**Background**

We supply welding and cutting equipment to small fabrication shops and site contractors. Many of them own a plasma source and still cut plate by hand. They have no room for a cutting table. They need a portable CNC plasma cutting machine that is set down beside a plate on the floor, cuts it, and is carried away again.

**Goals**

- Cutting field of 1,500 x 2,690 mm, on plate whose top lies 60 to 90 mm above the floor.
- Travel at 6 m/min in both directions.
- Carries 2 kg of torch and lead. Plasma torches have 30 mm barrels. An optional flame torch has a 35 mm barrel and three gas hoses.
- Torch height follows the plate by itself, with at least 70 mm of lift.
- Path error within 0.5 mm on a 300 mm part.
- An emergency stop that ends motion and arc. Resetting it must not start anything.

**Constraints**

- 300 machines a year, at a factory cost of about 1,500 euros without source and torch.
- At most 85 kg complete. It comes apart without lifting gear into loads of at most 50 kg, none longer than 3.6 m.
- Stands free on a level floor with its payload anywhere over the field. Some customers will want to anchor it.
- Plate is loaded from the far side, so nothing may stand there. On the near side, 2.5 m of floor from the edge of the field is free.
- 220 V single phase, at most 240 W.
- The source takes a dry start contact and gives isolated arc voltage, divided 100:1.
- Grinding dust, sparks and spatter. Electrical equipment to IEC 60204-1.

---

**What the floor and the field demand**

The far side must stay clear, so everything stands on one side of the plate and reaches over it. The hard case is full reach with 2 kg at the torch. Cutting itself puts no force on the machine. The drives only accelerate about 40 kg at 1 m/s² against rollers and felt, which I put at under 100 N.

**A cantilever whose boom slides**

A gantry would be stiffer, but its second rail would lie where the plate comes in. I choose one rail, a carriage and a cantilever boom.

The boom could be fixed, with a trolley running along it. The trolley's geared motor weighs 1.85 kg, and at the torch it would add 1.85 x 9.81 x 1.535 = 28 N m of tipping. If the whole boom slides through the carriage instead, the motor stays over the rail, and the boom can be drawn out for carrying. The price is a tail that reaches 1.74 m behind the rail's middle, measured to its plug. It can pin a leg against the plasma source, or anything else left behind it, with the drive's full force. The bumper switch that this asks for is missed so far. Its travel has to be worked out against the boom's run after a stop, and so has its way into the stop circuit, since the lifter takes all nine pins of the tail's connector. A sign printed on the left side plate tells people to keep clear of the floor that the tail sweeps sideways, where such a switch feels nothing. A sign stops nothing, so that hazard stays open: the buyer must be asked to fence that floor, since pressure-sensitive edges along the tail's sides wouldn't pass through the carriage.

The lengths follow:

- Rail: 2,690 of field, 5 of run-out at each end, a 430 bogie, two 25 buffers and two 10 end plates make 3,200 mm.
- Boom: 1,510 of stroke, the 330 carriage, two 25 buffers and a 55 post, less the 3 mm tail plate, make 1,942 mm.

The post keeps the torch's axis at x = 285 or beyond. Without it the torch would come in to x = 230, over the timbers under the rail. These end at x = 260 and are 100 high, while the nozzle works at about 72.

**Keeping it on its feet**

About the timbers' ends I estimate 133 N m tipping and 169 N m holding. A bare rail would tip about its own edge at 170 mm, where the holding moment falls to 169 x 170/260 = 110 N m at most, and the machine would go over. So the rail is bolted to two oak sleepers of 100 x 100 x 520. Each has a 12 mm hole for an M10 floor anchor. The arc comes within 30 mm of the oak, so 1 mm galvanised sheet is folded over each timber's far end, its top and its corners.

The timbers alone would leave too little in hand. About 24 N more at the torch would tip the machine. With the carriage at one end and a ladder that twists, one timber would have to hold by itself, with 115 N m against the 133. So a flat steel foot of 40 x 10 x 420 is let into each timber's underside and reaches 240 mm further out under the plate, to x = 500. About its end, boom and payload tip with 172 - 150 x 0.5 = 97 N m. One timber's share, 24 kg of carriage and 22 of rail, holds 46 x 9.81 x 0.5 = 226 N m. That bears a hand of (226 - 97)/1.295 = 100 N at the torch. The foot then carries 701 N at its tip and bends with 701 x 0.24 = 168 N m, or 252 N/mm². It is of C45, which yields at about 340.

**Shafts rolled into aluminium**

Profiled guide rails need machined seats over 3 m, which the cost aim doesn't bear. I use 10 mm hardened shafts in extruded 6063 seats, with the lips rolled shut over them. The boom holds its two shafts directly. On the rail they sit in carriers screwed to the 40 x 100 beams. The yearly need is 1.9 km of beam and 0.58 km of boom, enough to pay for dies. The extrusions also give the T-slots, screw ports and rack grooves without milling.

Four grooved track rollers on upright axles grip each pair of shafts, so they hold up as well as down. On the boom they stand 260 apart. An estimated 172 N m at full reach gives 172/0.26 = 660 N at each station. Half the weight of boom, lifter and payload adds about 75 N at the front, which makes some 370 N per roller along its axle. The pinion's thrust at starting, 480 x tan 20°/4 = 44 N, and the torch's place beside the boom bring the worst roller to about 450 N. Two axles of each four are eccentric by 1 mm, to take up play. The rail's gauge is set by six rungs with milled ends.

**One drive, used twice**

A 16 mm ball screw of 5 mm lead would have to turn at 1,200 rpm for 6 m/min. Over 3.2 m it starts to whirl at about 200. A rack has no such limit.

Both axes use module 1 racks and the same 30-tooth pinion, bracket and NEMA 23 stepper with a 5:1 reducer. Without the reducer the motor's 1.6 N m at starting gives 1.6/0.015 = 107 N, which leaves no margin. With it, 0.85 N m at speed gives 0.85 x 5 x 0.9/0.015 = 255 N. One motor turn moves the axis 94.2/5 = 18.85 mm. The mesh has 0.16 mm of backlash, and slots in the bracket set it.

Racks and pinions are C45. The pinions' teeth must also be hardened, which the model doesn't call for yet. The racks are sunk in grooves and screwed from the side.

**A carriage of stacked plates**

Bogie plate, base plate and boom deck are 10 mm 6061, laser-cut, with four sawn cheeks between them. Castings would need patterns and machining for 300 sets a year. Dowels place each level. One of each pair stands in a reamed hole and the other in a slot, so no distance between dowels has to be held closely. The console is a bent 1.5 mm steel hood between flat 2 mm side plates, all powder coated. The side plates are aluminium, since steel ones would weigh 2 kg more.

**Lifting the torch**

Plate height varies by 30 mm, and I expect the torch to sink about 15 mm across the field. With clearance for travelling moves this asks for some 65 mm. The lifter has 94 mm between stops and 80 between its switches.

A NEMA 17 stepper turns a Tr10 x 2 screw. Its lead angle is about 4 degrees, so it locks itself and needs no brake. It must hold 41 N. At 0.12 N m and 28% efficiency it gives 0.12 x 2π x 0.28/0.002 = 106 N.

A 20 mm rod in bronze bushes carries the torch, and an 8 mm rod stops it turning. Caps, back plate and torch holder are milled from 6061, and the crosshead from C45. The clamp is bored 35 for the flame torch, and a phenolic sleeve brings it down to 30 and insulates the plasma torch. A bar on top of the rod carries three gas unions.

**Power, stop and cables**

CNC panel, height controller, drivers and 24 V supply are bought. At 24 V the loads are 4 A for two drivers, 3 A for the height controller and 0.6 A for CNC and fan: 7.6 x 24 = 182 W, or about 215 W from the mains at 85% efficiency.

The stop button drops a latch relay, and with it the drives' supply and the arc contact. A second contact halts the program. Reset only gives the drives their supply back. Every metal sheet of the console has an earth stud.

The lifter's cable loops over the floor to the boom's tail and runs inside the boom. The floor cables lie where sparks and feet can reach them, so they run in orange sleeves of glass fibre under silicone rubber, with 2 mm walls. The torch lead lies over the desk. A drag chain would add cost and mass, so there is none. A fan blows filtered air into the console, and felt wipes all four shafts.

**Putting it together, and apart**

1. Build the ladder on its sleepers, screw on their feet and cladding, and feed the bogie on from one end.
2. Add its drive, the cheeks and the base plate, and close the rail.
3. Fit electrics, deck and side plates.
4. Slide in the boom with its lifter, then fit the tail stop and the reach drive.
5. Lower the hood and clamp the torch.

For carrying, the boom is unplugged and drawn out once two tail stop screws are removed. The carriage runs off the rail once an end plate is unscrewed. For service the deck lifts off its dowels, with the boom and both side plates, and uncovers the travel drive.

**Check against the brief**

- Field: met, 1,500 x 2,690 between switch points.
- Plate height: met for 60 to 90 mm. The nozzle covers 49 to 129 mm above the floor close in, and about 15 less at full reach.
- Speed: met by calculation, 255 N against 100 N needed.
- Payload and torches: met by calculation, 106 N of lift against 41. Barrels of 30 and 35 mm fit, and there are three gas unions.
- Lift: met, 80 mm against 70. Height following is to be tested.
- Path error: to be tested. The mesh's backlash takes 0.16 of the 0.5 mm. The reducer's play and the boom's sway at full reach come on top, and have to be worked out first.
- Emergency stop and IEC 60204-1: designed for, to be tested.
- Mass: open. As modelled it is 82 kg by estimate, with sleepers and feet. Cables and their sleeves add about 2 kg, which leaves 1 kg for the bumper switch, the torch's breakaway and any encoders still to come. The heaviest load when apart is the rail on its timbers and feet, about 45 kg. Both are to be weighed.
- Length: met, 3.21 m over the end screws against 3.6.
- Standing free: met by calculation, 226 N m against 97 about the feet's ends, with the carriage at one end and no help from the far sleeper.
- Clear far side: met, the feet end at x = 500 and the field at x = 1,790. Floor on the near side: met as drawn, 1.74 + 0.29 = 2.03 m from the field's edge, or about 2.13 with the bow of the cable, of the 2.5 m that are free. The bumper switch must fit into the rest.
- Power: met by calculation, about 215 W against 240.
- Source connections: met, with a dry contact and a socket for the divider.
- Dust and spatter: to be tested.
- Cost: not costed. A priced parts list must be set against the 1,500 euros before release. Rolled-in shafts, the shared drive and open-loop steppers serve it.

The weak spots are known. At full reach a hand that leans on the torch with more than 100 N can still tip an unanchored machine, so the buyer must be asked whether anchors can be made compulsory where people reach the torch. The plate's supports must clear the feet, and the arc scars them where it crosses them. A scar 2 mm deep across a foot at x = 290 leaves it 40 x 8²/6 = 427 mm³ for 701 x 0.21 = 147 N m, or about 345 N/mm², which is past its yield. So a foot that is scarred deeper than 1 mm must be replaced. The feet's screws aren't stainless so far, and damp oak corrodes other steel. They must be stainless, like the sleepers' bolts. The tail's bumper switch isn't in the model below yet, and it holds up the release. The torch has no breakaway, and needs one with a switch. Lost steps go unnoticed until the next homing, so the drives need encoders, or the program a homing check between parts. A foot can still catch in the floor cables, for all their bright sleeves, unless that floor is fenced.

design.py (build123d, millimetres) builds the pieces and their assembly, and ends with product, the parts list, where each made piece names the folder of its shop programs. Its other words: bodies: what moves as one, the first standing still; joins: how the copies of a body hold; joints: a tree, each at 0 in the pose drawn; stops: copies that meet at the end of a range; couples: gears, screws, belts and cables; cables: drawn only; order: each copy with the way it comes from, and how far; show: about six seconds of the product at work; set: formed after fitting; beside: lies by the product; prop: only held or worked on; yearly: how many are made in a year; spec: the ratings, loads, sizes and flows of such a product; drives: what moves each axis; tools: tool points with their payload; unit: two parts of one bought reducer or screw; tolerances: datums, sizes and fits that matter, by piece. Part 1 of 4:

FILE: design.py
"""Portable cantilever CNC plasma cutter, field 1,500 x 2,690: ladder rail, carriage with console, sliding boom and torch lifter."""

from math import acos, cos, degrees, pi, radians, sin, sqrt, tan
from typing import NamedTuple

from build123d import *


# ---------------------------------------------------------------- rail
RAIL_L, RAIL_W = 3200, 340
BEAM_W, BEAM_H = 40, 100
BEAM_WALL, BEAM_LAND = 1.8, 6
END_T = 10
BEAM_L, BEAM_X = RAIL_L - 2 * END_T, (RAIL_W - BEAM_W) / 2
SLOT_Z, PORT_Z = (20, 60), (20, 80)
SLOT_MOUTH, SLOT_W, SLOT_LIP, SLOT_DEEP = 9, 15, 2, 7  # takes M8 T-bolts
GROOVE_W, GROOVE_DEEP = 4, 2  # along the inner face, where the rungs bear
RUNGS, RUNG_PITCH = 6, 620
RUNG_W, RUNG_H, RUNG_L = 60, 25, RAIL_W - 2 * BEAM_W
RUNG_WALL, RUNG_PORTS = 2, 30
GRIP_L, GRIP_W, GRIP_Z = 140, 40, 58
SLEEPER, SLEEPER_L, SLEEPER_PITCH = 100, 520, 2520
SLEEPER_RECESS, T_BOLT_L = 30, 90
ANCHOR_X, ANCHOR_D = -205, 12  # for an M10 floor anchor, where the machine stays in one place
FOOT_X, FOOT_W, FOOT_T, FOOT_SCREW_X = (80, 500), 40, 10, (100, 215)  # along the sleeper, from its middle
CLAD_T, CLAD_TOP, CLAD_SIDE = 1, 85, 40  # sheet over the sleepers' far ends, and how far it reaches back
BUFFER_D, BUFFER_L, BUFFER_X = 20, 25, 84
SENSOR_D, SENSOR_L, SENSOR_GAP, RUN_OUT, DOG_L = 8, 30, 1, 5, 20  # travel's and reach's M8 x 1 switches trip RUN_OUT before each buffer

# ---------------------------------------------------------------- guides and drives, alike on rail and boom
SHAFT_D, SHAFT_DROP, SHAFT_SUNK = 10, 18, 2  # h6 shafting; its centre below the top and behind the lips
SHAFT_Z = BEAM_H - SHAFT_DROP
SEAT_PLAY, LIP_T, LIP_GROOVE, LIP_SET = 0.3, 2, 2, 0.5  # the shafts' seats as extruded, and the lips that are rolled in by LIP_SET
CARRIER_H, CARRIER_OUT, CARRIER_T, CARRIER_RIB = 30, 10, 4, 14
TONGUE_W, TONGUE_DEEP, TONGUE_PLAY, CARRIER_SCREWS, SCREW_PITCH = 6, 2, 0.3, 11, 300
ROLLER_D, ROLLER_BORE, ROLLER_W, ROLLER_REACH, ROLLER_RING = 35, 12, 15.9, 20.65, 19  # LFR5201-10
ROLLER_Z, AXLE_AF, AXLE_SHANK, THROW = 35, 19, 10, 1
AXLE_HEX_H, AXLE_BOSS, AXLE_SHANK_L, AXLE_TAIL = 26, 16, 9, 19.5
AXLE_THREAD, AXLE_RELIEF_D, AXLE_RELIEF_W, AXLE_KEY = 8, 6.3, 2.5, 4
AXLE_SEAT, AXLE_TOP = ROLLER_Z - ROLLER_W / 2, ROLLER_Z + ROLLER_W / 2 - 0.25
JOURNAL_D, SHANK_D = ROLLER_BORE - 0.02, AXLE_SHANK - 0.03
MODULE, PRESSURE_ANGLE, BACKLASH = 1, 20, 0.08  # off rack and pinion each: the mesh bears 0.22 of height error
TOOTH_PITCH = pi * MODULE
RACK_W, RACK_H, RACK_SUNK, RACK_PLAY = 10, 15, 11, 0.2
RACK_SCREW_Z, RAIL_RACK_SCREWS, BOOM_RACK_SCREWS = 5, 10, 6
SCREW_DROP = RACK_SUNK - RACK_SCREW_Z
RAIL_RACK_TEETH, BOOM_RACK_TEETH = 960, 514
PINION_TEETH, PINION_W, PINION_L, HUB_D = 30, 12, 42, 26
PINION_R = MODULE * PINION_TEETH / 2
OUTPUT_D, OUTPUT_L, KEY_W, KEYWAY_TO = 14, 40, 5, 9.3  # DIN 6885 key 5 x 5
PINION_OUT = 50  # reducer's face to the middle of the rack
DRIVE_Z = ROLLER_Z + SHAFT_DROP + RACK_H - RACK_SUNK - MODULE + PINION_R
NEMA23, NEMA23_HOLES, NEMA23_PILOT = 57, 47.14, 38.1  # NEMA 23 flange
REDUCER_L, REDUCER_RATIO, STEPPER_L = 53, 5, 76
BRACKET_T, BRACKET_W, BRACKET_H, BRACKET_FOOT, MESH_SET = 4, 90, DRIVE_Z + 35, 36, 2

# ---------------------------------------------------------------- carriage; its origin is the middle of the base plate's underside
CAR_Y, CAR_L, CAR_W = 855, 450, 330
BOOM_OFF = 100  # the boom lies this far behind the carriage's middle
PLATE_T, CHEEK_L, CHEEK_H, CHEEK_T = 10, 210, 60, 12
CHEEK_SCREWS, CHEEK_DOWELS, DOWEL_D, DOWEL_L = 170, 120, 6, 16
DOWEL_RUN, DOWEL_PLAY = 2, 0.03  # the second dowel of each pair stands in a slot that is this much longer and wider
BOGIE_L, BOGIE_W = 430, 222
BOGIE_BASE, DECK_BASE, DECK_W, DECK_CHEEKS = 340, 260, 160, 120  # roller and cheek spacings
BOGIE_CHEEKS = BOGIE_L - CHEEK_T
RAIL_GAUGE = RUNG_L - 2 * CARRIER_OUT
BOGIE_GAUGE = RAIL_GAUGE - 2 * ROLLER_REACH
CAR_Z = SLEEPER + SHAFT_Z - ROLLER_Z + CHEEK_H
DECK_Z = 2 * PLATE_T + CHEEK_H
SHEET, SIDE_T, HOOD_R, FLANGE_W = 1.5, 2, 4, 20
SIDE_RIM = 3  # the side plates stand out round the hood
INSIDE_W, BASE_L = CAR_W - 2 * SIDE_T, CAR_L - 4
HOOD_HEM, HOOD_FRONT, HOOD_TOP, DESK_ANGLE, BEVEL_RUN, BEVEL_ANGLE = 9, 163, 251, 21, 40, 50
DESK_END = -CAR_L / 2 + (HOOD_TOP - HOOD_FRONT) / tan(radians(DESK_ANGLE))
HOOD_REAR = HOOD_TOP - BEVEL_RUN * tan(radians(BEVEL_ANGLE))
HOOD_SCREW_IN = 12  # from the hood's skin
CNC_AT, CNC_W, CNC_H, CNC_BEZEL = (-21, 126), 266, 180, 5  # on the desk
CNC_BODY, CNC_SCREWS = (238, 152, 35), (254, 168)
SCREEN_AT, SCREEN = (-38, 26), (154, 86)  # 7-inch screen
STRIP_AT, STRIP_W, BUTTON_PITCH, BUTTON_D = (132, 126), 36, 38, 22  # 22 mm panel buttons
STOP_AT, STOP_D = (126, 95), 60
BUTTON_HOLE, NOTCH_W, NOTCH_TO = 22.4, 3.2, 12.9  # IEC 60947-5-1 panel hole with its key notch
THC_AT, THC_W, THC_L, THC_H, THC_LEAN = (-28, 22), 225, 165, 60, 30
THC_FACE = THC_H / cos(radians(THC_LEAN))
VENTS, VENT_PITCH, VENT_L, VENT_W, VENT_Z = 13, 14, 70, 5, 120
FAN, FAN_T, FAN_HOLES, FAN_AT = 60, 15, 50, (BOOM_OFF, 195)
GUARD_T, GUARD_BASE, MAT_T = 8, 3, 5  # the fan's dust filter
SOCKETS_AT, SOCKET_PLATE, SOCKET_PITCH = (-95, 85), (220, 80), 30
SOCKET_D, WIDE_SOCKET_D, STUD_D = 16, 19, 4  # threads of GX16 and GX20 sockets and of self-clinching earth studs
SOCKET_FLAT, SOCKET_PLAY = 0.6, 0.2  # two flats on each socket's thread keep it from turning
TRAY_Y, TRAY, TRAY_T, TRAY_LIFT = -98, (300, 234), 2, 8
SUPPLY_AT, SUPPLY = (40, 43), (215, 115, 30)  # LRS-350 case
TERMINAL_PITCH, TERMINAL_Z, FILTER = 9.5, 10, (44, 44, 28)
DRIVERS_AT, FILTER_AT, EARTH_AT = [(-65, -94), (65, -94)], (-30, -46), (-125, -63)
BOARD_AT, BOARD, BOARD_T, BOARD_LIFT = (-111, 25), (72, 150), 1.6, 8
PLUG_H, BOARD_PLUGS = 12, {"J1": (18, -62), "J2": (-12, -62), "J3": (-22, 44), "J4": (-20, 22), "J5": (-20, -18), "J6": (16, 66), "J7": (-26, 58)}
TRAVEL_SENSOR_Y, REACH_SENSOR_X = 35, -110
HOOD_EARTH_AT, SIDE_EARTH_AT = (-118, 18), (-110, 145)  # under the desk and inside each side plate
RAIL_FELT_T, BOOM_FELT_T, FELT_SCREW_X, FELT_PRESS = 5, 3, 97, 0.5

# ---------------------------------------------------------------- boom
TRAVEL_X = 1500
BOOM_W, BOOM_H, BOOM_END = 60, 50, 460
POST_L = 55  # under the inner buffer: the torch's axis stops 25 short of the sleepers' ends
BOOM_STROKE, BOOM_IN = TRAVEL_X + 2 * RUN_OUT, CAR_W / 2 + BUFFER_L + POST_L
TAIL_T = 3
BOOM_L = BOOM_IN + BOOM_STROKE + CAR_W / 2 + BUFFER_L - TAIL_T
TRAVEL = [END_T + BUFFER_L + BOGIE_L / 2 - CAR_Y, RAIL_L - END_T - BUFFER_L - BOGIE_L / 2 - CAR_Y]
REACH = [BOOM_IN - BOOM_END, BOOM_IN - BOOM_END + BOOM_STROKE]
BOOM_WALL, BOOM_PORT_IN, KEEL = 2.5, 6, (8, 6)
FLAG_D, FLAG_H, FLAG_L, FLAG_SEEN = 12, 2.4, 6, 7  # DIN 921 M4 x 6; the reach's switch sees its flat head this far off centre
BOOM_SHAFT_Z, BOOM_GAUGE = BOOM_H - SHAFT_DROP, BOOM_W - 2 * SHAFT_SUNK
BOOM_RACK_OFF, BOOM_RACK_AHEAD = (BOOM_W - BEAM_W) / 2, 15
DECK_GAUGE = BOOM_GAUGE + 2 * ROLLER_REACH
BOOM_Z = DECK_Z + ROLLER_Z - BOOM_SHAFT_Z
CHIN = 22  # back plate and tail stop reach this far below the boom, for their buffers
CABLE_Z = CHIN + 20  # the lifter's cable in the boom
TAIL_SOCKET_Z, TAIL_STOP_H = CHIN + 24, CHIN + 13

# ---------------------------------------------------------------- lifter; its origin is the foot of the back plate, on the boom's end
CASE_W, CASE_D, CASE_H, CAP_T = 70, 80, 150, 15
CAP_L, CAP_W = CASE_W - PLATE_T - SHEET, CASE_D - 2 * SHEET
ROD_AT, ROD_D, ROD_L, ROD_FOOT = (40, -20), 20, 320, -86
SCREW_AT, GUIDE_AT, GUIDE_D, GUIDE_SEAT = (40, 16), (59, 16), 8, 8
BUSH_D, BUSH_L, BUSH_PRESS, BUSH_PLAY = 26, 10, 0.06, 0.07  # pressing in closes the bore by 0.03
WIPER_SQUEEZE = 0.4  # 12% of the rod wiper's section
WIPER_H, WIPER_LIP, WIPER_LIP_D = 3.6, 1, 22  # the wiper lies between the bush and a lip of the cap
CAP_DOWELS, CAP_DOWEL_D, CAP_DOWEL_L, CAP_DOWEL_OUT = 62, 4, 12, 4
END_PLAY = 0.1  # of the lead screw, which the torch's weight keeps on its lower bearing
LEAD_D, LEAD, BEARING_BORE, BEARING_D, BEARING_W = 10, 2, 6, 19, 6  # Tr10 x 2 in 626 bearings
SEAT_PRESS, JOURNAL_FIT = {1: 0, -1: 0.02}, 0.005  # the lower bearing is tight on the screw, the upper one in its cap
NUT_D, NUT_FLANGE, NUT_FLANGE_T, NUT_PCD = 14, 28, 4, 21
SWITCH_T, SWITCH_GAP, SWITCH_Y, OVERRUN = 8, 1.5, 1, 7  # the sensors see the steel crosshead to 2.5 mm, this far before each stop
HEAD_X, HEAD_Y, HEAD_H, HEAD_TAIL_H, HEAD_STEP = (PLATE_T + SWITCH_T + SWITCH_GAP, 67), (-36, 32), 26, 18, -2
LIFT_DOWN = 30  # stroke left below the cutting height
LIFT_UP = CASE_H - 2 * CAP_T - HEAD_H - LIFT_DOWN
NEMA17, NEMA17_HOLES, NEMA17_PILOT, LIFT_MOTOR_L, LIFT_SHAFT_D = 42, 31, 22, 48, 5  # NEMA 17 flange
STOOL_W, STOOL_H, COUPLING_D, COUPLING_L, COUPLING_HUB, COUPLING_Z = 43, 35, 16, 18, 7, 4
COWL_D, COWL_H = 47, 85
WIRE_WAY, WIRE_Y = 8, 12
JUNCTION_AT, JUNCTION = (8, 88), (44, 14, 8)  # terminal block on the back plate
GAS_BAR_X, GAS_BAR_W, GAS_BAR_T, UNION_PITCH = (-25, 72), 20, 12, 20
TORCH_OUT, TORCH_D, TORCH_L, TORCH_TIP = 60, 30, 200, 104  # ahead of the rod; tip below the clamp
CLAMP_BORE, CLAMP_W, CLAMP_H, CLAMP_SCREWS = 35, 60, 40, 48  # 35 mm machine-torch clamp
CLAMP_GAP, CLAMP_EAR, CLAMP_BACK = 1, 17, 24
ARM_W, ARM_T, ARM_SOCKET = 30, 18, 12
TANG_W, TANG_PLAY, TANG_L, GAS_BAR_SLOT = 14, 0.04, (8, 3.5), 3  # flats on the rod's foot and top clock the holder and the gas bar
COLLAR_D, COLLAR_T, SLEEVE_SLIT = 39, 4, 3

# ---------------------------------------------------------------- the work
WORK_AT, WORK, TRESTLE = (870, 700), (1090, 470, 12), (55, 400, 55)

# ---------------------------------------------------------------- holes
X, Y, Z = Vector(1, 0, 0), Vector(0, 1, 0), Vector(0, 0, 1)
UP = (Align.CENTER, Align.CENTER, Align.MIN)
DOWN = (Align.CENTER, Align.CENTER, Align.MAX)
CUT = Mode.SUBTRACT
PITCH = {3: 0.5, 4: 0.7, 5: 0.8, 6: 1, 8: 1.25, 10: 1}  # M10 x 1 for gas unions
CLEAR = {3: 3.4, 4: 4.5, 5: 5.5, 6: 6.6, 8: 9}
ROW_CLEAR, ROW_POSITION = 4.8, 0.6  # the rail's long rows of M4 screws: ISO 273 coarse holes, and the zone that their jig bar holds
SINK = {4: 9.2, 6: 13.6}  # ISO 10642 heads, 0.1 below the face
WASHER_T = {4: 0.8, 5: 1, 6: 1.6, 8: 1.4}
LEAD_IN = 0.4  # chamfer of fitted bores and slots
CLINCH_D, STANDOFF_D = 5.4, 4.2  # shanks of self-clinching M4 nuts, and of M3 nuts and standoffs


class Holes(NamedTuple):
    """Equal holes that start at points on a face whose outward normal is `out`."""

    at: list
    out: Vector
    d: float
    depth: float
    kind: str = "drill"  # or tap, ream, bore
    blind: bool = False
    sink: float = 0
    counterbore: tuple = ()
    fine: float = 0

    @property
    def pitch(self):
        return self.fine or PITCH[self.d]

    @property
    def drilled(self):
        """How deep the drill goes: a blind thread has room for the tap's lead."""
        return self.depth + (2.5 * self.pitch if self.kind == "tap" and self.blind else 0)

    @property
    def drill_d(self):
        return core(self.d, self.fine) if self.kind == "tap" else self.d - 0.2 if self.kind == "ream" else self.d

    @property
    def mouth(self):
        """The countersink, or the lead-in of a fitted bore."""
        return self.sink or (self.d + 2 * LEAD_IN if self.kind in ("ream", "bore") else 0)

    def seats(self, lift=0.0):
        """A place at each hole, `lift` above the face, with z pointing out."""
        return [Plane(Vector(p) + self.out * lift, z_dir=self.out).location for p in self.at]


def row(count, pitch):
    """Evenly spaced about 0."""
    return [(k - (count - 1) / 2) * pitch for k in range(count)]


def corners(across, along, about=(0, 0)):
    return [(about[0] + x, about[1] + y) for x in row(2, across) for y in row(2, along)]


def level(points, z):
    return [(x, y, z) for x, y in points]


def holes_and_slots(z, *pairs):
    """For pairs of dowels in a plate whose top lies at z: a reamed hole at the first of each, and at the second a slot in line with both."""
    slots = [Plane((*second, z), x_dir=Vector(second) - Vector(first), z_dir=Z) for first, second in pairs]
    return Holes(level([first for first, _ in pairs], z), Z, DOWEL_D, PLATE_T, "ream"), slots


def cheek_foot(y):
    return [(x, y) for x in row(2, CHEEK_DOWELS)]


RUNG_Y = row(RUNGS, RUNG_PITCH)
RAIL_RACK_Y, BOOM_RACK_Y, CARRIER_SCREW_Y = [row(count, SCREW_PITCH) for count in (RAIL_RACK_SCREWS, BOOM_RACK_SCREWS, CARRIER_SCREWS)]
RACK_LAND = (BEAM_W - RACK_W) / 2
DOG_Y = [RAIL_L / 2 - (CAR_Y + end + TRAVEL_SENSOR_Y + s * (DOG_L / 2 - RUN_OUT)) for s, end in zip((-1, 1), TRAVEL)]  # along the left beam
BOOM_PORTS = corners(BOOM_W - 2 * BOOM_PORT_IN, BOOM_H - 2 * BOOM_PORT_IN, (0, BOOM_H / 2))

BEAM_RUNG_HOLES = Holes([(BEAM_W / 2 - SLOT_DEEP, y + k, SLOT_Z[0]) for y in RUNG_Y for k in row(2, RUNG_PORTS)], X, CLEAR[5], BEAM_W - SLOT_DEEP)
BEAM_RACK_HOLES = Holes([(-BEAM_W / 2, y, BEAM_H - SCREW_DROP) for y in RAIL_RACK_Y], -X, ROW_CLEAR, RACK_LAND, counterbore=(8, BEAM_LAND + 1))  # the heads pass the land and bear on the groove's wall
BEAM_DOG_HOLES = BEAM_RACK_HOLES._replace(at=[(-BEAM_W / 2, y, BEAM_H - SCREW_DROP) for y in DOG_Y])
BEAM_CARRIER_TAPS = Holes([(-BEAM_W / 2, y, BEAM_H - SCREW_DROP) for y in CARRIER_SCREW_Y], -X, 4, BEAM_LAND, "tap")
BEAM_END_TAPS = [Holes([(0, s * BEAM_L / 2, z) for z in PORT_Z], Y * s, 8, 20, "tap", True) for s in (-1, 1)]
CARRIER_HOLES = Holes([(CARRIER_OUT - CARRIER_T, y, SHAFT_DROP - SCREW_DROP) for y in CARRIER_SCREW_Y], -X, ROW_CLEAR, CARRIER_T)
RUNG_TAPS = [Holes([(x, s * RUNG_L / 2, SLOT_Z[0]) for x in row(2, RUNG_PORTS)], Y * s, 5, 15, "tap", True) for s in (-1, 1)]
RAIL_RACK_TAPS, BOOM_RACK_TAPS, DOG_TAP = [Holes([(-RACK_W / 2, y, RACK_SCREW_Z) for y in screws], -X, 4, RACK_W, "tap") for screws in (RAIL_RACK_Y, BOOM_RACK_Y, [0])]
END_HOLES = Holes([(x, z, END_T) for x in (-BEAM_X, BEAM_X) for z in PORT_Z], Z, CLEAR[8], END_T)
END_BUFFER_TAP = Holes([(-BUFFER_X, GRIP_Z, END_T)], Z, 6, END_T, "tap")
SLEEPER_HOLES = Holes([(x, 0, 0) for x in (-BEAM_X, BEAM_X)], -Z, 10, SLEEPER, counterbore=(25, SLEEPER_RECESS))
ANCHOR_HOLE = Holes([(ANCHOR_X, 0, 0)], -Z, ANCHOR_D, SLEEPER)
FOOT_HOLES = Holes([(x, 0, SLEEPER) for x in FOOT_SCREW_X], Z, CLEAR[6], SLEEPER)
FOOT_TAPS = Holes([(x, 0, FOOT_T) for x in FOOT_SCREW_X], Z, 6, FOOT_T, "tap")
CLAD_HOLE = Holes([(FOOT_SCREW_X[1], 0, SLEEPER + CLAD_T)], Z, CLEAR[6], CLAD_T)

AXLE_TAP = Holes([(0, 0, AXLE_TOP)], Z, 6, 12, "tap", True)
AXLE_KEY_HOLE = Holes([(0, 0, -AXLE_TAIL)], -Z, AXLE_KEY + 0.1, AXLE_KEY + 1, blind=True, sink=AXLE_KEY + 0.8)
PINION_TAP = Holes([(0, HUB_D / 2, 13)], Y, 5, HUB_D / 2 - 5, "tap")
BRACKET_HOLES = Holes([(-24, y, BRACKET_T) for y in row(2, 72)], Z, CLEAR[6], BRACKET_T)
REDUCER_TAPS = Holes(level(corners(NEMA23_HOLES, NEMA23_HOLES), 0), Z, 5, 10, "tap")
RAIL_DRIVE_AT = Pos(BEAM_X - PINION_OUT, BOOM_OFF, 0)  # on the bogie plate
BOOM_DRIVE_AT = Pos(0, BOOM_RACK_OFF - PINION_OUT, 0) * Rot(0, 0, 90)  # on the deck
BOGIE_AXLE_HOLES = Holes(level(corners(BOGIE_GAUGE, BOGIE_BASE), 0), Z, AXLE_SHANK, PLATE_T, "ream")
BOGIE_TAPS = Holes(level(corners(CHEEK_SCREWS, BOGIE_CHEEKS), 0) + [(RAIL_DRIVE_AT * s).position for s in BRACKET_HOLES.seats(-BRACKET_T)], Z, 6, PLATE_T, "tap")
DECK_AXLE_HOLES = Holes([(x, y, 0) for y, x in corners(DECK_GAUGE, DECK_BASE)], Z, AXLE_SHANK, PLATE_T, "ream")
DECK_HOLES = Holes(level(corners(CHEEK_SCREWS, DECK_CHEEKS), 0), Z, CLEAR[6], PLATE_T)
DECK_TAPS = Holes([(BOOM_DRIVE_AT * s).position for s in BRACKET_HOLES.seats(-BRACKET_T)], Z, 6, PLATE_T, "tap")
CHEEK_HOLES = Holes([(x, 0, CHEEK_H) for x in row(2, CHEEK_SCREWS)], Z, CLEAR[6], CHEEK_H)
# two dowels place each cheek on the plate below it; one in the top of each of two cheeks places the plate above
CHEEK_DOWEL_SEATS = [Holes(at, out, DOWEL_D, DOWEL_L / 2 + 1, "ream", True) for at, out in ((level(cheek_foot(0), 0), -Z), ([(0, 0, CHEEK_H)], Z))]
BOGIE_DOWEL_HOLES, BOGIE_DOWEL_SLOTS = holes_and_slots(0, *[cheek_foot(y) for y in row(2, BOGIE_CHEEKS)])
BASE_DOWEL_HOLES, BASE_DOWEL_SLOTS = holes_and_slots(PLATE_T, [(0, y) for y in row(2, BOGIE_CHEEKS)], *[cheek_foot(BOOM_OFF + y) for y in row(2, DECK_CHEEKS)])
DECK_DOWEL_HOLES, DECK_DOWEL_SLOTS = holes_and_slots(0, [(0, y) for y in row(2, DECK_CHEEKS)])
CHEEK_TAPS = Holes([(x, -CHEEK_T / 2, ROLLER_Z) for x in (-FELT_SCREW_X, FELT_SCREW_X)], -Y, 4, CHEEK_T, "tap")
TRAY_HOLES = Holes(level(corners(TRAY[0] - 16, TRAY[1] - 16), TRAY_T), Z, CLEAR[4], TRAY_T)
BASE_HOLES = Holes(level(corners(CHEEK_SCREWS, BOGIE_CHEEKS), PLATE_T), Z, CLEAR[6], PLATE_T)
BASE_DECK_TAPS = Holes(level(corners(CHEEK_SCREWS, DECK_CHEEKS, (0, BOOM_OFF)), PLATE_T), Z, 6, PLATE_T, "tap")
BASE_TRAY_TAPS = Holes([(x, y + TRAY_Y, PLATE_T) for x, y, _ in TRAY_HOLES.at], Z, 4, PLATE_T, "tap")
BASE_SENSOR_TAP = Holes([(-BEAM_X, TRAVEL_SENSOR_Y, PLATE_T)], Z, SENSOR_D, PLATE_T, "tap", fine=1)
DECK_SENSOR_TAP = BASE_SENSOR_TAP._replace(at=[(REACH_SENSOR_X, 0, -PLATE_T)], out=-Z)
BASE_EDGE_TAPS = {s: Holes([(s * INSIDE_W / 2, y, PLATE_T / 2) for y in row(4, 120)], X * s, 4, 12, "tap", True) for s in (1, -1)}

DESK = Pos(0, -CAR_L / 2, HOOD_FRONT) * Rot(DESK_ANGLE, 0, 0)
HOOD_SCREWS = [*[(HOOD_SCREW_IN - CAR_L / 2, z) for z in (30, 125)], *[(y, HOOD_TOP - HOOD_SCREW_IN) for y in (35, 150)], *[(CAR_L / 2 - HOOD_SCREW_IN, z) for z in (30, 170)]]
HOOD_HOLES = {s: Holes([(s * CAR_W / 2, y, z) for y, z in HOOD_SCREWS], X * s, CLEAR[4], SIDE_T) for s in (1, -1)}
CNC_HOLES = Holes(level(corners(*CNC_SCREWS), CNC_BEZEL), Z, CLEAR[4], CNC_BEZEL)
THC_TAPS = Holes(level(corners(180, 80, (0, 95)), 0), -Z, 4, 8, "tap")
BOOM_FELT_SCREWS = [(y, BOOM_H + 3) for y in row(2, BOOM_W + 26)]
SIDE_FELT_HOLES = {s: Holes([(s * INSIDE_W / 2, BOOM_OFF + y, BOOM_Z + z) for y, z in BOOM_FELT_SCREWS], X * -s, CLEAR[4], SIDE_T) for s in (1, -1)}
SOCKET_THREADS = [WIDE_SOCKET_D] + 6 * [SOCKET_D]  # above: height controller's signals, lifter, plasma start, mains, fuse; below: height controller's power, divider
SOCKET_X = row(6, SOCKET_PITCH)
SOCKET_EARTH_AT = (SOCKET_X.pop(3), SOCKET_PITCH / 2)  # between signals and mains
SOCKET_AT = [(x, SOCKET_PITCH / 2) for x in SOCKET_X] + [(SOCKET_X[k], -SOCKET_PITCH / 2) for k in (0, 2)]
SOCKET_SCREWS = corners(SOCKET_PLATE[0] - 14, SOCKET_PLATE[1] - 14)
SIDE_SOCKET_HOLES = Holes([(-CAR_W / 2, SOCKETS_AT[0] + y, SOCKETS_AT[1] + z) for y, z in SOCKET_SCREWS], -X, CLINCH_D, SIDE_T)
SIDE_FAN_HOLES = Holes([(-CAR_W / 2, y, z) for y, z in corners(FAN_HOLES, FAN_HOLES, FAN_AT)], -X, CLEAR[4], SIDE_T)
SUPPLY_TAPS = Holes(level(corners(150, 50), 0), -Z, 4, 3, "tap")  # the LRS-350 lets a screw in 3 deep from below
DRIVER_HOLES = Holes([(x, 0, 4) for x in row(2, 112)], Z, CLEAR[3], 4)
FILTER_HOLES = Holes([(x, 0, 1) for x in row(2, 56)], Z, CLEAR[3], 1)
TRAY_NUT_HOLES = Holes([(x + p[0], y, TRAY_T) for (x, y), h in zip([*DRIVERS_AT, FILTER_AT], (DRIVER_HOLES, DRIVER_HOLES, FILTER_HOLES)) for p in h.at], Z, STANDOFF_D, TRAY_T)
BOARD_HOLES = Holes([(x, y, BOARD_T) for x in row(2, BOARD[0] - 10) for y in row(3, BOARD[1] / 2 - 5)], Z, 3.2, BOARD_T)

BOOM_RACK_HOLES = Holes([(-BOOM_W / 2, BOOM_RACK_AHEAD + y, BOOM_H - SCREW_DROP) for y in BOOM_RACK_Y], -X, CLEAR[4], RACK_LAND, sink=SINK[4])
BOOM_END_TAPS = [Holes([(x, s * BOOM_L / 2, z) for x, z in BOOM_PORTS], Y * s, 6, 18, "tap", True) for s in (-1, 1)]
FLAG_Y = [REACH_SENSOR_X + BOOM_L / 2 - BOOM_END - end - s * (FLAG_SEEN - RUN_OUT) for s, end in zip((-1, 1), REACH)]  # along the boom
BOOM_FLAG_TAPS = Holes([(0, y, 0) for y in FLAG_Y], -Z, 4, KEEL[1], "tap")  # steel screw heads trip the reach's switch
BACK_BOOM_HOLES = Holes([(PLATE_T, y, CHIN + z) for y, z in BOOM_PORTS], X, CLEAR[6], PLATE_T, sink=SINK[6])
TAIL_HOLES = Holes([(TAIL_T, y, CHIN + z) for y, z in BOOM_PORTS], X, CLEAR[6], TAIL_T)
TAIL_STOP_HOLES = Holes(BACK_BOOM_HOLES.at[::2], X, CLEAR[6], PLATE_T)
BUFFER_TAP = Holes([(PLATE_T, 0, CHIN / 2)], X, 6, PLATE_T, "tap")
BACK_WIRE_HOLE = Holes([(PLATE_T, 0, CABLE_Z)], X, 20, PLATE_T)
BACK_DOWEL_HOLES = Holes([(PLATE_T, y, z) for y, z in corners(CAP_DOWELS, CASE_H - CAP_T, (0, CASE_H / 2))], X, CAP_DOWEL_D, PLATE_T, "ream")
CAP_SCREW_Y = row(2, 44)
BACK_CAP_HOLES = Holes([(PLATE_T, y, z) for z in (CAP_T / 2, CASE_H - CAP_T / 2) for y in CAP_SCREW_Y], X, CLEAR[6], PLATE_T)
BACK_SWITCH_TAPS = Holes([(PLATE_T, SWITCH_Y, z) for z in (CAP_T + OVERRUN, CASE_H - CAP_T - OVERRUN)], X, 3, PLATE_T, "tap")
JUNCTION_HOLES = Holes([(x, 0, JUNCTION[2]) for x in row(2, JUNCTION[0] - 8)], Z, CLEAR[3], JUNCTION[2], counterbore=(6.2, 4))
BACK_JUNCTION_TAPS = Holes([(PLATE_T, JUNCTION_AT[0], JUNCTION_AT[1] + p[0]) for p in JUNCTION_HOLES.at], X, 3, PLATE_T, "tap")
# the caps' outer faces lie at z = 0 and their inner faces at z = CAP_T (bottom) and -CAP_T (top)
CAP_BACK_TAPS = {s: Holes([(PLATE_T, y, s * CAP_T / 2) for y in CAP_SCREW_Y], -X, 6, 11.5, "tap", True) for s in (1, -1)}
CAP_DOWEL_SEAT = {s: Holes([(PLATE_T, -CAP_DOWELS / 2, s * CAP_T / 2)], -X, CAP_DOWEL_D, CAP_DOWEL_OUT + 1, "ream", True) for s in (1, -1)}
CAP_DOWEL_SLOT = {s: [Plane((PLATE_T, CAP_DOWELS / 2, s * CAP_T / 2), x_dir=Y, z_dir=-X)] for s in (1, -1)}
CAP_COVER_TAPS = {s: [Holes([(19, k * CAP_W / 2, s * CAP_T / 2)], Y * k, 4, 8, "tap", True) for k in (-1, 1)] for s in (1, -1)}
CAP_BUSH_SEAT = {s: Holes([(*ROD_AT, s * CAP_T)], Z * s, BUSH_D, CAP_T - WIPER_LIP, "bore", True) for s in (1, -1)}
CAP_ROD_HOLE = {s: Holes([(*ROD_AT, s * CAP_T)], Z * s, WIPER_LIP_D, CAP_T) for s in (1, -1)}
CAP_BEARING_SEAT = {s: Holes([(*SCREW_AT, s * CAP_T)], Z * s, BEARING_D - SEAT_PRESS[s], BEARING_W, "bore", True) for s in (1, -1)}
CAP_GUIDE_SEAT = {s: Holes([(*GUIDE_AT, s * CAP_T)], Z * s, GUIDE_D, GUIDE_SEAT, "bore", True) for s in (1, -1)}
CAP_RELIEF = {1: Holes([(*SCREW_AT, CAP_T)], Z, 14, BEARING_W + 2, blind=True), -1: Holes([(*SCREW_AT, -CAP_T)], -Z, 14, CAP_T)}
CAP_MOTOR_HOLES = Holes(level(corners(NEMA17_HOLES, NEMA17_HOLES, SCREW_AT), -CAP_T), -Z, CLEAR[3], CAP_T, counterbore=(6, 4))
STOOL_BORE = Holes([(0, 0, STOOL_H)], Z, NEMA17_PILOT, STOOL_H, "bore")
STOOL_HOLES = Holes(level(corners(NEMA17_HOLES, NEMA17_HOLES), STOOL_H), Z, CLEAR[3], STOOL_H)
STOOL_WINDOW = Holes([(STOOL_W / 2, 0, COUPLING_Z + COUPLING_L / 2)], X, 17, STOOL_W / 2 - 5)
STOOL_TAPS = Holes([(0, STOOL_W / 2, STOOL_H / 2 + z) for z in row(2, 20)], Y, 4, 11.5, "tap")
COWL_HOLES = Holes([(SCREW_AT[0] - CASE_W / 2, COWL_D / 2, p[2]) for p in STOOL_TAPS.at], Y, CLEAR[4], SHEET)
LIFT_MOTOR_TAPS = Holes(level(corners(NEMA17_HOLES, NEMA17_HOLES), 0), -Z, 3, 5, "tap")
COUPLING_TAPS = Holes([(COUPLING_D / 2, 0, COUPLING_L / 2 + z) for z in row(2, COUPLING_L - COUPLING_HUB)], X, 3, COUPLING_D / 2 - 1.5, "tap")
HEAD_ROD_BORE = Holes([(*ROD_AT, HEAD_H)], Z, ROD_D, HEAD_H, "bore")
HEAD_NUT_BORE = Holes([(*SCREW_AT, HEAD_TAIL_H)], Z, NUT_D + 0.5, HEAD_TAIL_H)
HEAD_GUIDE_BORE = Holes([(*GUIDE_AT, HEAD_TAIL_H)], Z, GUIDE_D + 2, HEAD_TAIL_H, "ream")
HEAD_NUT_TAPS = Holes([(SCREW_AT[0] + x, SCREW_AT[1], HEAD_TAIL_H) for x in row(2, NUT_PCD)], Z, 3, 8, "tap", True)
HEAD_PIN_HOLE = Holes([(HEAD_X[1], ROD_AT[1], HEAD_H / 2)], X, 5, HEAD_X[1] - HEAD_X[0], "ream")
ROD_PIN_HOLE = Holes([(ROD_D / 2, 0, CAP_T + LIFT_DOWN + HEAD_H / 2 - ROD_FOOT)], X, 5, ROD_D, "ream")
ROD_TAPS = [Holes([(0, 0, z)], out, 8, 17, "tap", True) for z, out in ((0, -Z), (ROD_L, Z))]
GAS_BAR_HOLE = Holes([(0, 0, GAS_BAR_T)], Z, CLEAR[8], GAS_BAR_T)
GAS_BAR_TAPS = Holes([(k * UNION_PITCH, 0, GAS_BAR_T) for k in (1, 2, 3)], Z, 10, GAS_BAR_T, "tap")
ARM_ROD_SEAT = Holes([(0, TORCH_OUT, ARM_T)], Z, ROD_D, ARM_SOCKET - TANG_L[0] + 0.5, "bore", True)
ARM_SLOT_Y = (TORCH_OUT + ARM_W, TORCH_OUT - TANG_W / 2 - 0.5)  # the slot for the rod's flats: from outside to the centre of its round end
ARM_HOLE = Holes([(0, TORCH_OUT, ARM_T)], Z, CLEAR[8], ARM_T)
CLAMP_TAPS = Holes([(x, CLAMP_GAP, CLAMP_H / 2) for x in row(2, CLAMP_SCREWS)], -Y, 5, 13.5, "tap", True)
CLAMP_HOLES = Holes([(x, -CLAMP_EAR, CLAMP_H / 2) for x in row(2, CLAMP_SCREWS)], -Y, CLEAR[5], CLAMP_EAR - CLAMP_GAP)


def drill(*patterns):
    """Cuts holes into the piece that is being built."""
    for holes in patterns:
        with Locations(*holes.seats()):
            Cylinder(holes.d / 2, holes.depth, align=DOWN, mode=CUT)
            if holes.drilled > holes.depth:
                Cylinder(holes.drill_d / 2, holes.drilled, align=DOWN, mode=CUT)
            if holes.mouth:
                Cone(holes.d / 2, holes.mouth / 2, (holes.mouth - holes.d) / 2, align=DOWN, mode=CUT)
            if holes.counterbore:
                Cylinder(holes.counterbore[0] / 2, holes.counterbore[1], align=DOWN, mode=CUT)


def dowel_slot(d):
    with BuildSketch() as slot:
        SlotOverall(d + DOWEL_RUN, d + DOWEL_PLAY)
    return slot.sketch


def cut_dowel_slots(piece, holes, places):
    """Slots for the same dowels as these holes, and as deep."""
    for place in places:
        extrude(place * dowel_slot(holes.d), -holes.depth, mode=CUT)
        chamfer(piece.edges(Select.LAST).group_by(place.location.z_axis)[-1], LEAD_IN)


def core(thread, fine=0):
    """The tap drill."""
    return round(thread - (fine or PITCH[thread]) + 0.01, 1)


def round_bar(d, z0, z1, mode=Mode.ADD):
    """A cylinder on the z axis of the piece that is being built."""
    with Locations((0, 0, z0)):
        Cylinder(d / 2, z1 - z0, align=UP, mode=mode)


def rims(part, *heights):
    """The round edges at these heights."""
    return [e for e in part.edges().filter_by(GeomType.CIRCLE) if any(abs(e.center().Z - z) < 1e-4 for z in heights)]


def shaft_seat(extruded):
    """About the shaft's centre, its mouth toward -x: open as extruded, or rolled shut."""
    with BuildSketch() as seat:
        if extruded:
            with Locations((SHAFT_D / 2, 0)):
                SlotOverall(2 * SHAFT_D, SHAFT_D + SEAT_PLAY, align=(Align.MAX, Align.CENTER))
        else:
            Circle(SHAFT_D / 2)
    return seat.sketch


def socket_section(d, play=0.0):
    """A socket's thread with its two flats, or with play its hole."""
    with BuildSketch() as section:
        Circle((d + play) / 2)
        Rectangle(d - 2 * SOCKET_FLAT + play, 2 * d, mode=Mode.INTERSECT)
    return section.sketch


def button_hole():
    with BuildSketch() as hole:
        Circle(BUTTON_HOLE / 2)
        Rectangle(NOTCH_W, NOTCH_TO, align=(Align.CENTER, Align.MIN))
    return hole.sketch


# ================================================================ rail
def beam_section():
    """40 x 100 profile: T-slots, screw ports, the rack's groove, and on the inner side a land for the shaft carrier."""
    slots = [Location((BEAM_W / 2, z), 90) for z in SLOT_Z] + [Location((-BEAM_W / 2, SLOT_Z[1]), -90), Location((0, 0))]
    foot = (Align.CENTER, Align.MIN)
    with BuildSketch() as section:
        RectangleRounded(BEAM_W, BEAM_H, 1, align=foot)
        with Locations((0, BEAM_H / 2)):
            Rectangle(BEAM_W - 2 * BEAM_WALL, BEAM_H - 2 * BEAM_WALL, mode=CUT)
        with Locations(*[(0, z) for z in PORT_Z]):  # screw ports on webs
            Rectangle(BEAM_W, BEAM_WALL)
            Circle(6)
        with Locations((0, SLOT_Z[0])):  # the boss that the rungs' screws pass through
            Rectangle(BEAM_W, 8)
        with Locations((0, PORT_Z[1])):  # post under the rack
            Rectangle(8, BEAM_H - RACK_SUNK - PORT_Z[1], align=foot)
        with Locations((0, sum(SLOT_Z) / 2)):  # brace against the rollers' spreading force
            Rectangle(35, BEAM_WALL, rotation=-45)
        with Locations(*slots):
            Rectangle(SLOT_W + 2 * BEAM_WALL, SLOT_DEEP + BEAM_WALL, align=foot)
        with Locations((-BEAM_W / 2, SHAFT_Z - TONGUE_W)):
            Rectangle(BEAM_LAND, SHAFT_DROP + TONGUE_W - 1, align=Align.MIN)
        with Locations((RACK_PLAY / 2, BEAM_H - RACK_SUNK - BEAM_WALL)):
            Rectangle(RACK_W + RACK_PLAY + 2 * BEAM_WALL, RACK_SUNK + BEAM_WALL, align=foot)
        fillet([v for w in section.face().inner_wires() for v in w.vertices()], 0.6)
        with Locations(*slots):
            Rectangle(SLOT_MOUTH, SLOT_DEEP, align=foot, mode=CUT)
            with Locations((0, SLOT_LIP)):
                RectangleRounded(SLOT_W, SLOT_DEEP - SLOT_LIP, 0.5, align=foot, mode=CUT)
        with Locations(*[(0, z) for z in PORT_Z]):
            Circle(core(8) / 2, mode=CUT)
        with Locations((RACK_PLAY / 2, BEAM_H)):
            Rectangle(RACK_W + RACK_PLAY, 2 * RACK_SUNK, mode=CUT)
        with Locations((-BEAM_W / 2, SHAFT_Z)):
            Rectangle(2 * TONGUE_DEEP, TONGUE_W, mode=CUT)
        with Locations((-BEAM_W / 2, SLOT_Z[0])):
            RectangleRounded(2 * GROOVE_DEEP, GROOVE_W, 0.5, mode=CUT)
    return section.sketch


def make_rail_beam():
    with BuildPart() as beam:
        extrude(Plane.XZ * beam_section(), BEAM_L / 2, both=True)
        drill(BEAM_RUNG_HOLES, BEAM_RACK_HOLES, BEAM_DOG_HOLES, BEAM_CARRIER_TAPS, *BEAM_END_TAPS)
    return beam.part


def carrier_section(extruded=False):
    """About the shaft's centre: a rib whose lips are rolled over the shaft, a flange, and a tongue that rests on its groove's lower flank."""
    seat = shaft_seat(extruded)
    with BuildSketch() as section:
        with Locations((CARRIER_OUT, SHAFT_DROP)):
            RectangleRounded(CARRIER_T, CARRIER_H, 0.5, align=Align.MAX)
        with Locations((-SHAFT_SUNK, 0)):
            RectangleRounded(CARRIER_OUT + SHAFT_SUNK, CARRIER_RIB + SEAT_PLAY * extruded, 0.5, align=(Align.MIN, Align.CENTER))
        with Locations((CARRIER_OUT, -TONGUE_PLAY / 2)):
            RectangleRounded(2 * (TONGUE_DEEP - TONGUE_PLAY), TONGUE_W - TONGUE_PLAY, 0.5)
        add(seat, mode=CUT)
    return section.sketch


def make_shaft_carrier(extruded=False):
    with BuildPart() as carrier:
        extrude(Plane.XZ * carrier_section(extruded), BEAM_L / 2, both=True)
        drill(CARRIER_HOLES)
    return carrier.part


def guide_shaft(length):
    with BuildPart() as shaft:
        with BuildSketch(Plane.XZ):
            Circle(SHAFT_D / 2)
        extrude(amount=length / 2, both=True)
    return shaft.part


def make_rail_shaft():
    return guide_shaft(BEAM_L)


def rung_section():
    with BuildSketch() as section:
        with Locations((0, RUNG_H / 2)):
            RectangleRounded(RUNG_W, RUNG_H, 2)
            Rectangle(RUNG_W - 2 * RUNG_WALL, RUNG_H - 2 * RUNG_WALL, mode=CUT)
            with GridLocations(RUNG_PORTS, 0, 2, 1):
                Rectangle(RUNG_WALL, RUNG_H)
        with Locations(*[(x, SLOT_Z[0]) for x in row(2, RUNG_PORTS)]):
            Circle(4.8)
            fillet([v for w in section.face().inner_wires() for v in w.vertices()], 0.6)
            Circle(core(5) / 2, mode=CUT)
    return section.sketch


def make_rung():
    """Its ends set the gauge of the shafts, so they are milled."""
    with BuildPart() as rung:
        extrude(Plane.XZ * rung_section(), RUNG_L / 2, both=True)
        drill(*RUNG_TAPS)
    return rung.part


def end_plate_outline():
    with BuildSketch() as outline:
        RectangleRounded(RAIL_W, BEAM_H, 3, align=(Align.CENTER, Align.MIN))
        with Locations((0, GRIP_Z)):
            SlotOverall(GRIP_L, GRIP_W, mode=CUT)
    return outline.sketch


def make_end_plate():
    with BuildPart() as plate:
        extrude(end_plate_outline(), END_T)
        drill(END_HOLES, END_BUFFER_TAP)
    return plate.part


def rack(teeth, taps):
    """Teeth up; both ends lie in the middle of a gap."""
    lean, half = tan(radians(PRESSURE_ANGLE)), (TOOTH_PITCH / 2 + BACKLASH) / 2
    mouth, root, floor = half + MODULE * lean, half - 1.25 * MODULE * lean, RACK_H - 2.25 * MODULE
    gaps = row(teeth + 1, TOOTH_PITCH)
    flanks = [p for y in gaps for p in ((y - mouth, RACK_H), (y - root, floor), (y + root, floor), (y + mouth, RACK_H))][2:-2]
    with BuildPart() as bar:
        with BuildSketch(Plane.YZ):
            Polygon((gaps[0], floor), (gaps[0], 0), (gaps[-1], 0), (gaps[-1], floor), *reversed(flanks), align=None)
        extrude(amount=RACK_W / 2, both=True)
        drill(taps)
    return bar.part


def make_rail_rack():
    return rack(RAIL_RACK_TEETH, RAIL_RACK_TAPS)


def make_rail_dog():
    """Trips the travel's switch; it lies in the left beam's spare rack groove"""
    with BuildPart() as dog:
        Box(RACK_W, DOG_L, RACK_H, align=UP)
        drill(DOG_TAP)
    return dog.part


def make_sleeper():
    with BuildPart() as timber:
        Box(SLEEPER_L, SLEEPER, SLEEPER, align=UP)
        chamfer(timber.faces().sort_by(Axis.X)[-1].edges(), 2 * CLAD_T)  # clears the cladding's bends
        with Locations((FOOT_X[0] - 1, 0, 0)):
            Box(SLEEPER_L, FOOT_W + 1, FOOT_T, align=(Align.MIN, Align.CENTER, Align.MIN), mode=CUT)
        drill(SLEEPER_HOLES, ANCHOR_HOLE, FOOT_HOLES)
    return timber.part


def make_foot():
    """Lies flush in a sleeper's underside and reaches out under the plate; drawn about the sleeper's middle."""
    with BuildPart() as foot:
        with Locations((FOOT_X[0], 0, 0)):
            Box(FOOT_X[1] - FOOT_X[0], FOOT_W, FOOT_T, align=(Align.MIN, Align.CENTER, Align.MIN))
        drill(FOOT_TAPS)
    return foot.part


def make_end_cladding():
    """Folded over a sleeper's far end, with open corners and a notch for the foot."""
    end, low, notch = SLEEPER_L / 2, 2 * CLAD_T, 4 * CLAD_T
    with BuildPart() as clad:
        with BuildSketch(Plane.XY.offset(low)) as channel:
            with Locations((end - CLAD_SIDE, 0)):
                Rectangle(CLAD_SIDE + CLAD_T, SLEEPER + 2 * CLAD_T, align=(Align.MIN, Align.CENTER))
                Rectangle(CLAD_SIDE, SLEEPER, align=(Align.MIN, Align.CENTER), mode=CUT)
            fillet(channel.vertices().group_by(Axis.X)[-2], CLAD_T)
            fillet(channel.vertices().group_by(Axis.X)[-1], 2 * CLAD_T)
        extrude(amount=SLEEPER - low - notch)
        with BuildSketch(Plane.XZ) as angle:
            Polygon((end - CLAD_TOP, SLEEPER), (end, SLEEPER), (end, low), (end + CLAD_T, low), (end + CLAD_T, SLEEPER + CLAD_T), (end - CLAD_TOP, SLEEPER + CLAD_T), align=None)
            fillet(angle.vertices().sort_by_distance((end, SLEEPER))[0], CLAD_T)
            fillet(angle.vertices().sort_by_distance((end + CLAD_T, SLEEPER + CLAD_T))[0], 2 * CLAD_T)
        extrude(amount=SLEEPER / 2 - notch, both=True)
        with Locations((end, 0, 0)):
            Box(4 * CLAD_T, FOOT_W + 2, FOOT_T + 1, align=UP, mode=CUT)
        drill(CLAD_HOLE)
    return clad.part


# ================================================================ guides and drives
def axle(throw):
    """Stands on z = 0. The roller's journal lies `throw` off the shank, so that turning the hexagon takes up the play."""
    with BuildPart() as stud:
        with BuildSketch():
            RegularPolygon(AXLE_AF / 2, 6, major_radius=False)
        extrude(amount=AXLE_HEX_H)
        round_bar(SHANK_D, -AXLE_SHANK_L, 0)
        chamfer(rims(stud, -AXLE_SHANK_L), 0.5)
        round_bar(AXLE_RELIEF_D, -AXLE_TAIL, 0)
        round_bar(AXLE_THREAD, -AXLE_TAIL, -AXLE_SHANK_L - AXLE_RELIEF_W)
        chamfer(rims(stud, -AXLE_TAIL), 0.8)
        with Locations((throw, 0)):
            round_bar(AXLE_BOSS, AXLE_HEX_H, AXLE_SEAT)
            round_bar(JOURNAL_D, AXLE_SEAT, AXLE_TOP)
            chamfer(rims(stud, AXLE_TOP), 0.5)
            drill(AXLE_TAP)
    return stud.part


def make_fixed_axle():
    return axle(0)


def make_eccentric_axle():
    """A key in its tail turns it from under the plate, with the machine in one piece."""
    with BuildPart() as stud:
        add(axle(THROW))
        drill(AXLE_KEY_HOLE)
        key_socket(AXLE_KEY, AXLE_KEY - AXLE_TAIL, AXLE_KEY)
    return stud.part


def make_pinion():
    base, root, tip = PINION_R * cos(radians(PRESSURE_ANGLE)), PINION_R - 1.25 * MODULE, PINION_R + MODULE

    def flank(r, tooth, side):
        """The involute's point at radius r."""
        rolled = [tan(a) - a for a in (radians(PRESSURE_ANGLE), acos(min(base / r, 1)))]
        angle = 2 * pi * tooth / PINION_TEETH + side * ((TOOTH_PITCH / 2 - BACKLASH) / (2 * PINION_R) + rolled[0] - rolled[1])
        return r * cos(angle), r * sin(angle)

    with BuildPart() as pinion:
        Cylinder(HUB_D / 2, PINION_L, align=UP)
        with BuildSketch(Plane.XY.offset(PINION_L - PINION_W)):
            with BuildLine():
                for k in range(PINION_TEETH):
                    ThreePointArc(*[flank(r, k, -1) for r in (base, PINION_R, tip)])
                    RadiusArc(flank(tip, k, -1), flank(tip, k, 1), -tip)
                    ThreePointArc(*[flank(r, k, 1) for r in (tip, PINION_R, base)])
                    Polyline(flank(base, k, 1), flank(root, k, 1), flank(root, k + 1, -1), flank(base, k + 1, -1))
            make_face()
        extrude(amount=PINION_W)
        round_bar(OUTPUT_D, 0, PINION_L, CUT)
        chamfer(rims(pinion, 0), 0.5)
        with Locations((KEYWAY_TO / 2, 0)):
            Box(KEYWAY_TO, KEY_W, PINION_L, align=UP, mode=CUT)
        drill(PINION_TAP)
    return pinion.part


def make_motor_bracket():
    """The reducer bears on x = 0; its slots set the mesh."""
    with BuildPart() as bracket:
        with BuildSketch(Plane.XZ) as side:
            Polygon((-BRACKET_FOOT, 0), (BRACKET_T, 0), (BRACKET_T, BRACKET_H), (0, BRACKET_H), (0, BRACKET_T), (-BRACKET_FOOT, BRACKET_T), align=None)
            fillet(side.vertices().sort_by_distance((0, BRACKET_T))[0], BRACKET_T)
            fillet(side.vertices().sort_by_distance((BRACKET_T, 0))[0], 2 * BRACKET_T)
        extrude(amount=BRACKET_W / 2, both=True)
        fillet(bracket.edges().filter_by(Axis.X).group_by(Axis.Z)[-1] + bracket.edges().filter_by(Axis.Z).group_by(Axis.X)[0], 5)
        with BuildSketch(Plane.YZ):
            with Locations((0, DRIVE_Z)):
                SlotCenterToCenter(MESH_SET, NEMA23_PILOT + 0.4, rotation=90)
                with GridLocations(NEMA23_HOLES, NEMA23_HOLES, 2, 2):
                    SlotCenterToCenter(MESH_SET, CLEAR[5], rotation=90)
        extrude(amount=BRACKET_T, mode=CUT)
        drill(BRACKET_HOLES)
    return bracket.part


# ================================================================ carriage
def bogie_outline():
    with BuildSketch() as outline:
        RectangleRounded(BOGIE_W, BOGIE_L, 5)
        with Locations((0, -65)):  # lightening window
            RectangleRounded(130, 200, 20, mode=CUT)
    return outline.sketch


def make_bogie_plate():
    with BuildPart() as plate:
        extrude(bogie_outline(), -PLATE_T)
        drill(BOGIE_AXLE_HOLES, BOGIE_DOWEL_HOLES, BOGIE_TAPS)
        cut_dowel_slots(plate, BOGIE_DOWEL_HOLES, BOGIE_DOWEL_SLOTS)
    return plate.part


def base_outline():
    """The rail's drive stands up through the window"""
    with BuildSketch() as outline:
        RectangleRounded(INSIDE_W, BASE_L, 3)
        with Locations(RAIL_DRIVE_AT):
            with Locations((12, 0)):
                Rectangle(REDUCER_L + STEPPER_L + 18, BRACKET_W + 6, align=(Align.MAX, Align.CENTER), mode=CUT)
            Rectangle(PINION_OUT + PINION_W / 2 + 1.5, 2 * PINION_R + 14, align=(Align.MIN, Align.CENTER), mode=CUT)
        fillet(outline.face().inner_wires()[0].vertices(), 7)
    return outline.sketch


def make_base_plate():
    with BuildPart() as plate:
        extrude(base_outline(), PLATE_T)
        drill(BASE_DOWEL_HOLES, BASE_HOLES, BASE_DECK_TAPS, BASE_TRAY_TAPS, BASE_SENSOR_TAP, *BASE_EDGE_TAPS.values())
        cut_dowel_slots(plate, BASE_DOWEL_HOLES, BASE_DOWEL_SLOTS)
    return plate.part

def deck_outline():
    with BuildSketch() as outline:
        RectangleRounded(INSIDE_W, DECK_W, 20)
        RectangleRounded(170, 70, 20, mode=CUT)  # lightening window
    return outline.sketch


def make_boom_deck():
    with BuildPart() as plate:
        extrude(deck_outline(), -PLATE_T)
        drill(DECK_AXLE_HOLES, DECK_DOWEL_HOLES, DECK_HOLES, DECK_TAPS, DECK_SENSOR_TAP)
        cut_dowel_slots(plate, DECK_DOWEL_HOLES, DECK_DOWEL_SLOTS)
    return plate.part


def make_cheek():
    with BuildPart() as cheek:
        Box(CHEEK_L, CHEEK_T, CHEEK_H, align=UP)
        drill(CHEEK_HOLES, CHEEK_TAPS, *CHEEK_DOWEL_SEATS)
    return cheek.part


def console_outline(inset, foot):
    """The console from the side, `inset` inside the hood's skin, down to z = foot."""
    end = CAR_L / 2 - inset
    shift = [inset * tan(radians(bend / 2)) for bend in (90 - DESK_ANGLE, DESK_ANGLE, BEVEL_ANGLE, 90 - BEVEL_ANGLE)]
    with BuildSketch() as outline:
        Polygon((-end, foot), (end, foot), (end, HOOD_REAR - shift[3]), (CAR_L / 2 - BEVEL_RUN - shift[2], HOOD_TOP - inset),
                (DESK_END + shift[1], HOOD_TOP - inset), (-end, HOOD_FRONT - shift[0]), align=None)
        fillet(outline.vertices().sort_by(Axis.Y)[2:], HOOD_R + SHEET - inset)
    return outline.sketch


def make_hood():
    """It lies between the side plates, which are screwed to its six flanges."""
    end, bend, keyed = CAR_L / 2, 2 * SHEET, button_hole()
    flanges = [((-end, PLATE_T + 6), (-end, HOOD_FRONT - 26), -Y), ((DESK_END + 18, HOOD_TOP), (end - BEVEL_RUN - 22, HOOD_TOP), Z), ((end, PLATE_T + 6), (end, HOOD_REAR - 20), Y)]
    with BuildPart() as hood:
        extrude(Plane.YZ * console_outline(0, HOOD_HEM), INSIDE_W / 2, both=True)
        extrude(Plane.YZ * console_outline(SHEET, 0), INSIDE_W / 2, both=True, mode=CUT)
        for side, holes in HOOD_HOLES.items():
            for start, stop, out in flanges:
                a, b = Vector(side * INSIDE_W / 2, *start), Vector(side * INSIDE_W / 2, *stop)
                across = Plane((a + b) / 2, x_dir=X * -side, z_dir=(X * side).cross(out))
                with BuildSketch(across):  # bend relief
                    Rectangle(bend + 1, SHEET, align=Align.MIN)
                extrude(amount=(b - a).length / 2 + SHEET, both=True, mode=CUT)
                with BuildSketch(across) as angle:
                    Polygon((0, 0), (2 * bend, 0), (2 * bend, SHEET), (SHEET, SHEET), (SHEET, FLANGE_W), (0, FLANGE_W), align=None)
                    fillet(angle.vertices().sort_by_distance((SHEET, SHEET))[0], SHEET)
                    fillet(angle.vertices().sort_by_distance((0, 0))[0], bend)
                extrude(amount=(b - a).length / 2, both=True)
            with Locations(*holes.seats(-SIDE_T)):
                Cylinder(CLINCH_D / 2, SHEET, align=DOWN, mode=CUT)
        with BuildSketch(Plane(DESK)):
            with Locations(CNC_AT):
                RectangleRounded(CNC_BODY[0] + 2, CNC_BODY[1] + 2, 2)
                with GridLocations(*CNC_SCREWS, 2, 2):
                    Circle(CLINCH_D / 2)
            with Locations(STRIP_AT), GridLocations(0, BUTTON_PITCH, 1, 4):
                add(keyed)
            with Locations(HOOD_EARTH_AT):
                Circle(STUD_D / 2)
        extrude(amount=-SHEET, mode=CUT)
        with BuildSketch(Plane.XY.offset(HOOD_TOP)):
            with Locations(STOP_AT):
                add(keyed)
            with Locations(THC_AT), Locations(*THC_TAPS.at):
                Circle(CLEAR[4] / 2)
        extrude(amount=-SHEET, mode=CUT)
        with BuildSketch(Plane.XZ.offset(-CAR_L / 2)):
            with Locations((0, VENT_Z)), GridLocations(VENT_PITCH, 0, VENTS, 1):
                SlotOverall(VENT_L, VENT_W, rotation=90)
        extrude(amount=SHEET, mode=CUT)
    return hood.part


def side_plate(side):
    """Right (1) or left (-1), with the boom's window."""
    inner = Plane.YZ.offset(side * INSIDE_W / 2)
    with BuildPart() as plate:
        extrude(inner * console_outline(-SIDE_RIM, -SIDE_T), side * SIDE_T)
        with Locations(*BASE_EDGE_TAPS[side].seats()):
            Cylinder(CLEAR[4] / 2, SIDE_T, align=UP, mode=CUT)
        with BuildSketch(inner):
            with Locations((BOOM_OFF, BOOM_Z - 4)):
                RectangleRounded(BOOM_W + 10, BOOM_H + RACK_H - RACK_SUNK + 6, 3, align=(Align.CENTER, Align.MIN))
            with Locations(SIDE_EARTH_AT):
                Circle(STUD_D / 2)
        extrude(amount=side * SIDE_T, mode=CUT)
        drill(SIDE_FELT_HOLES[side], HOOD_HOLES[side])
    return plate.part


def make_right_side():
    return side_plate(1)
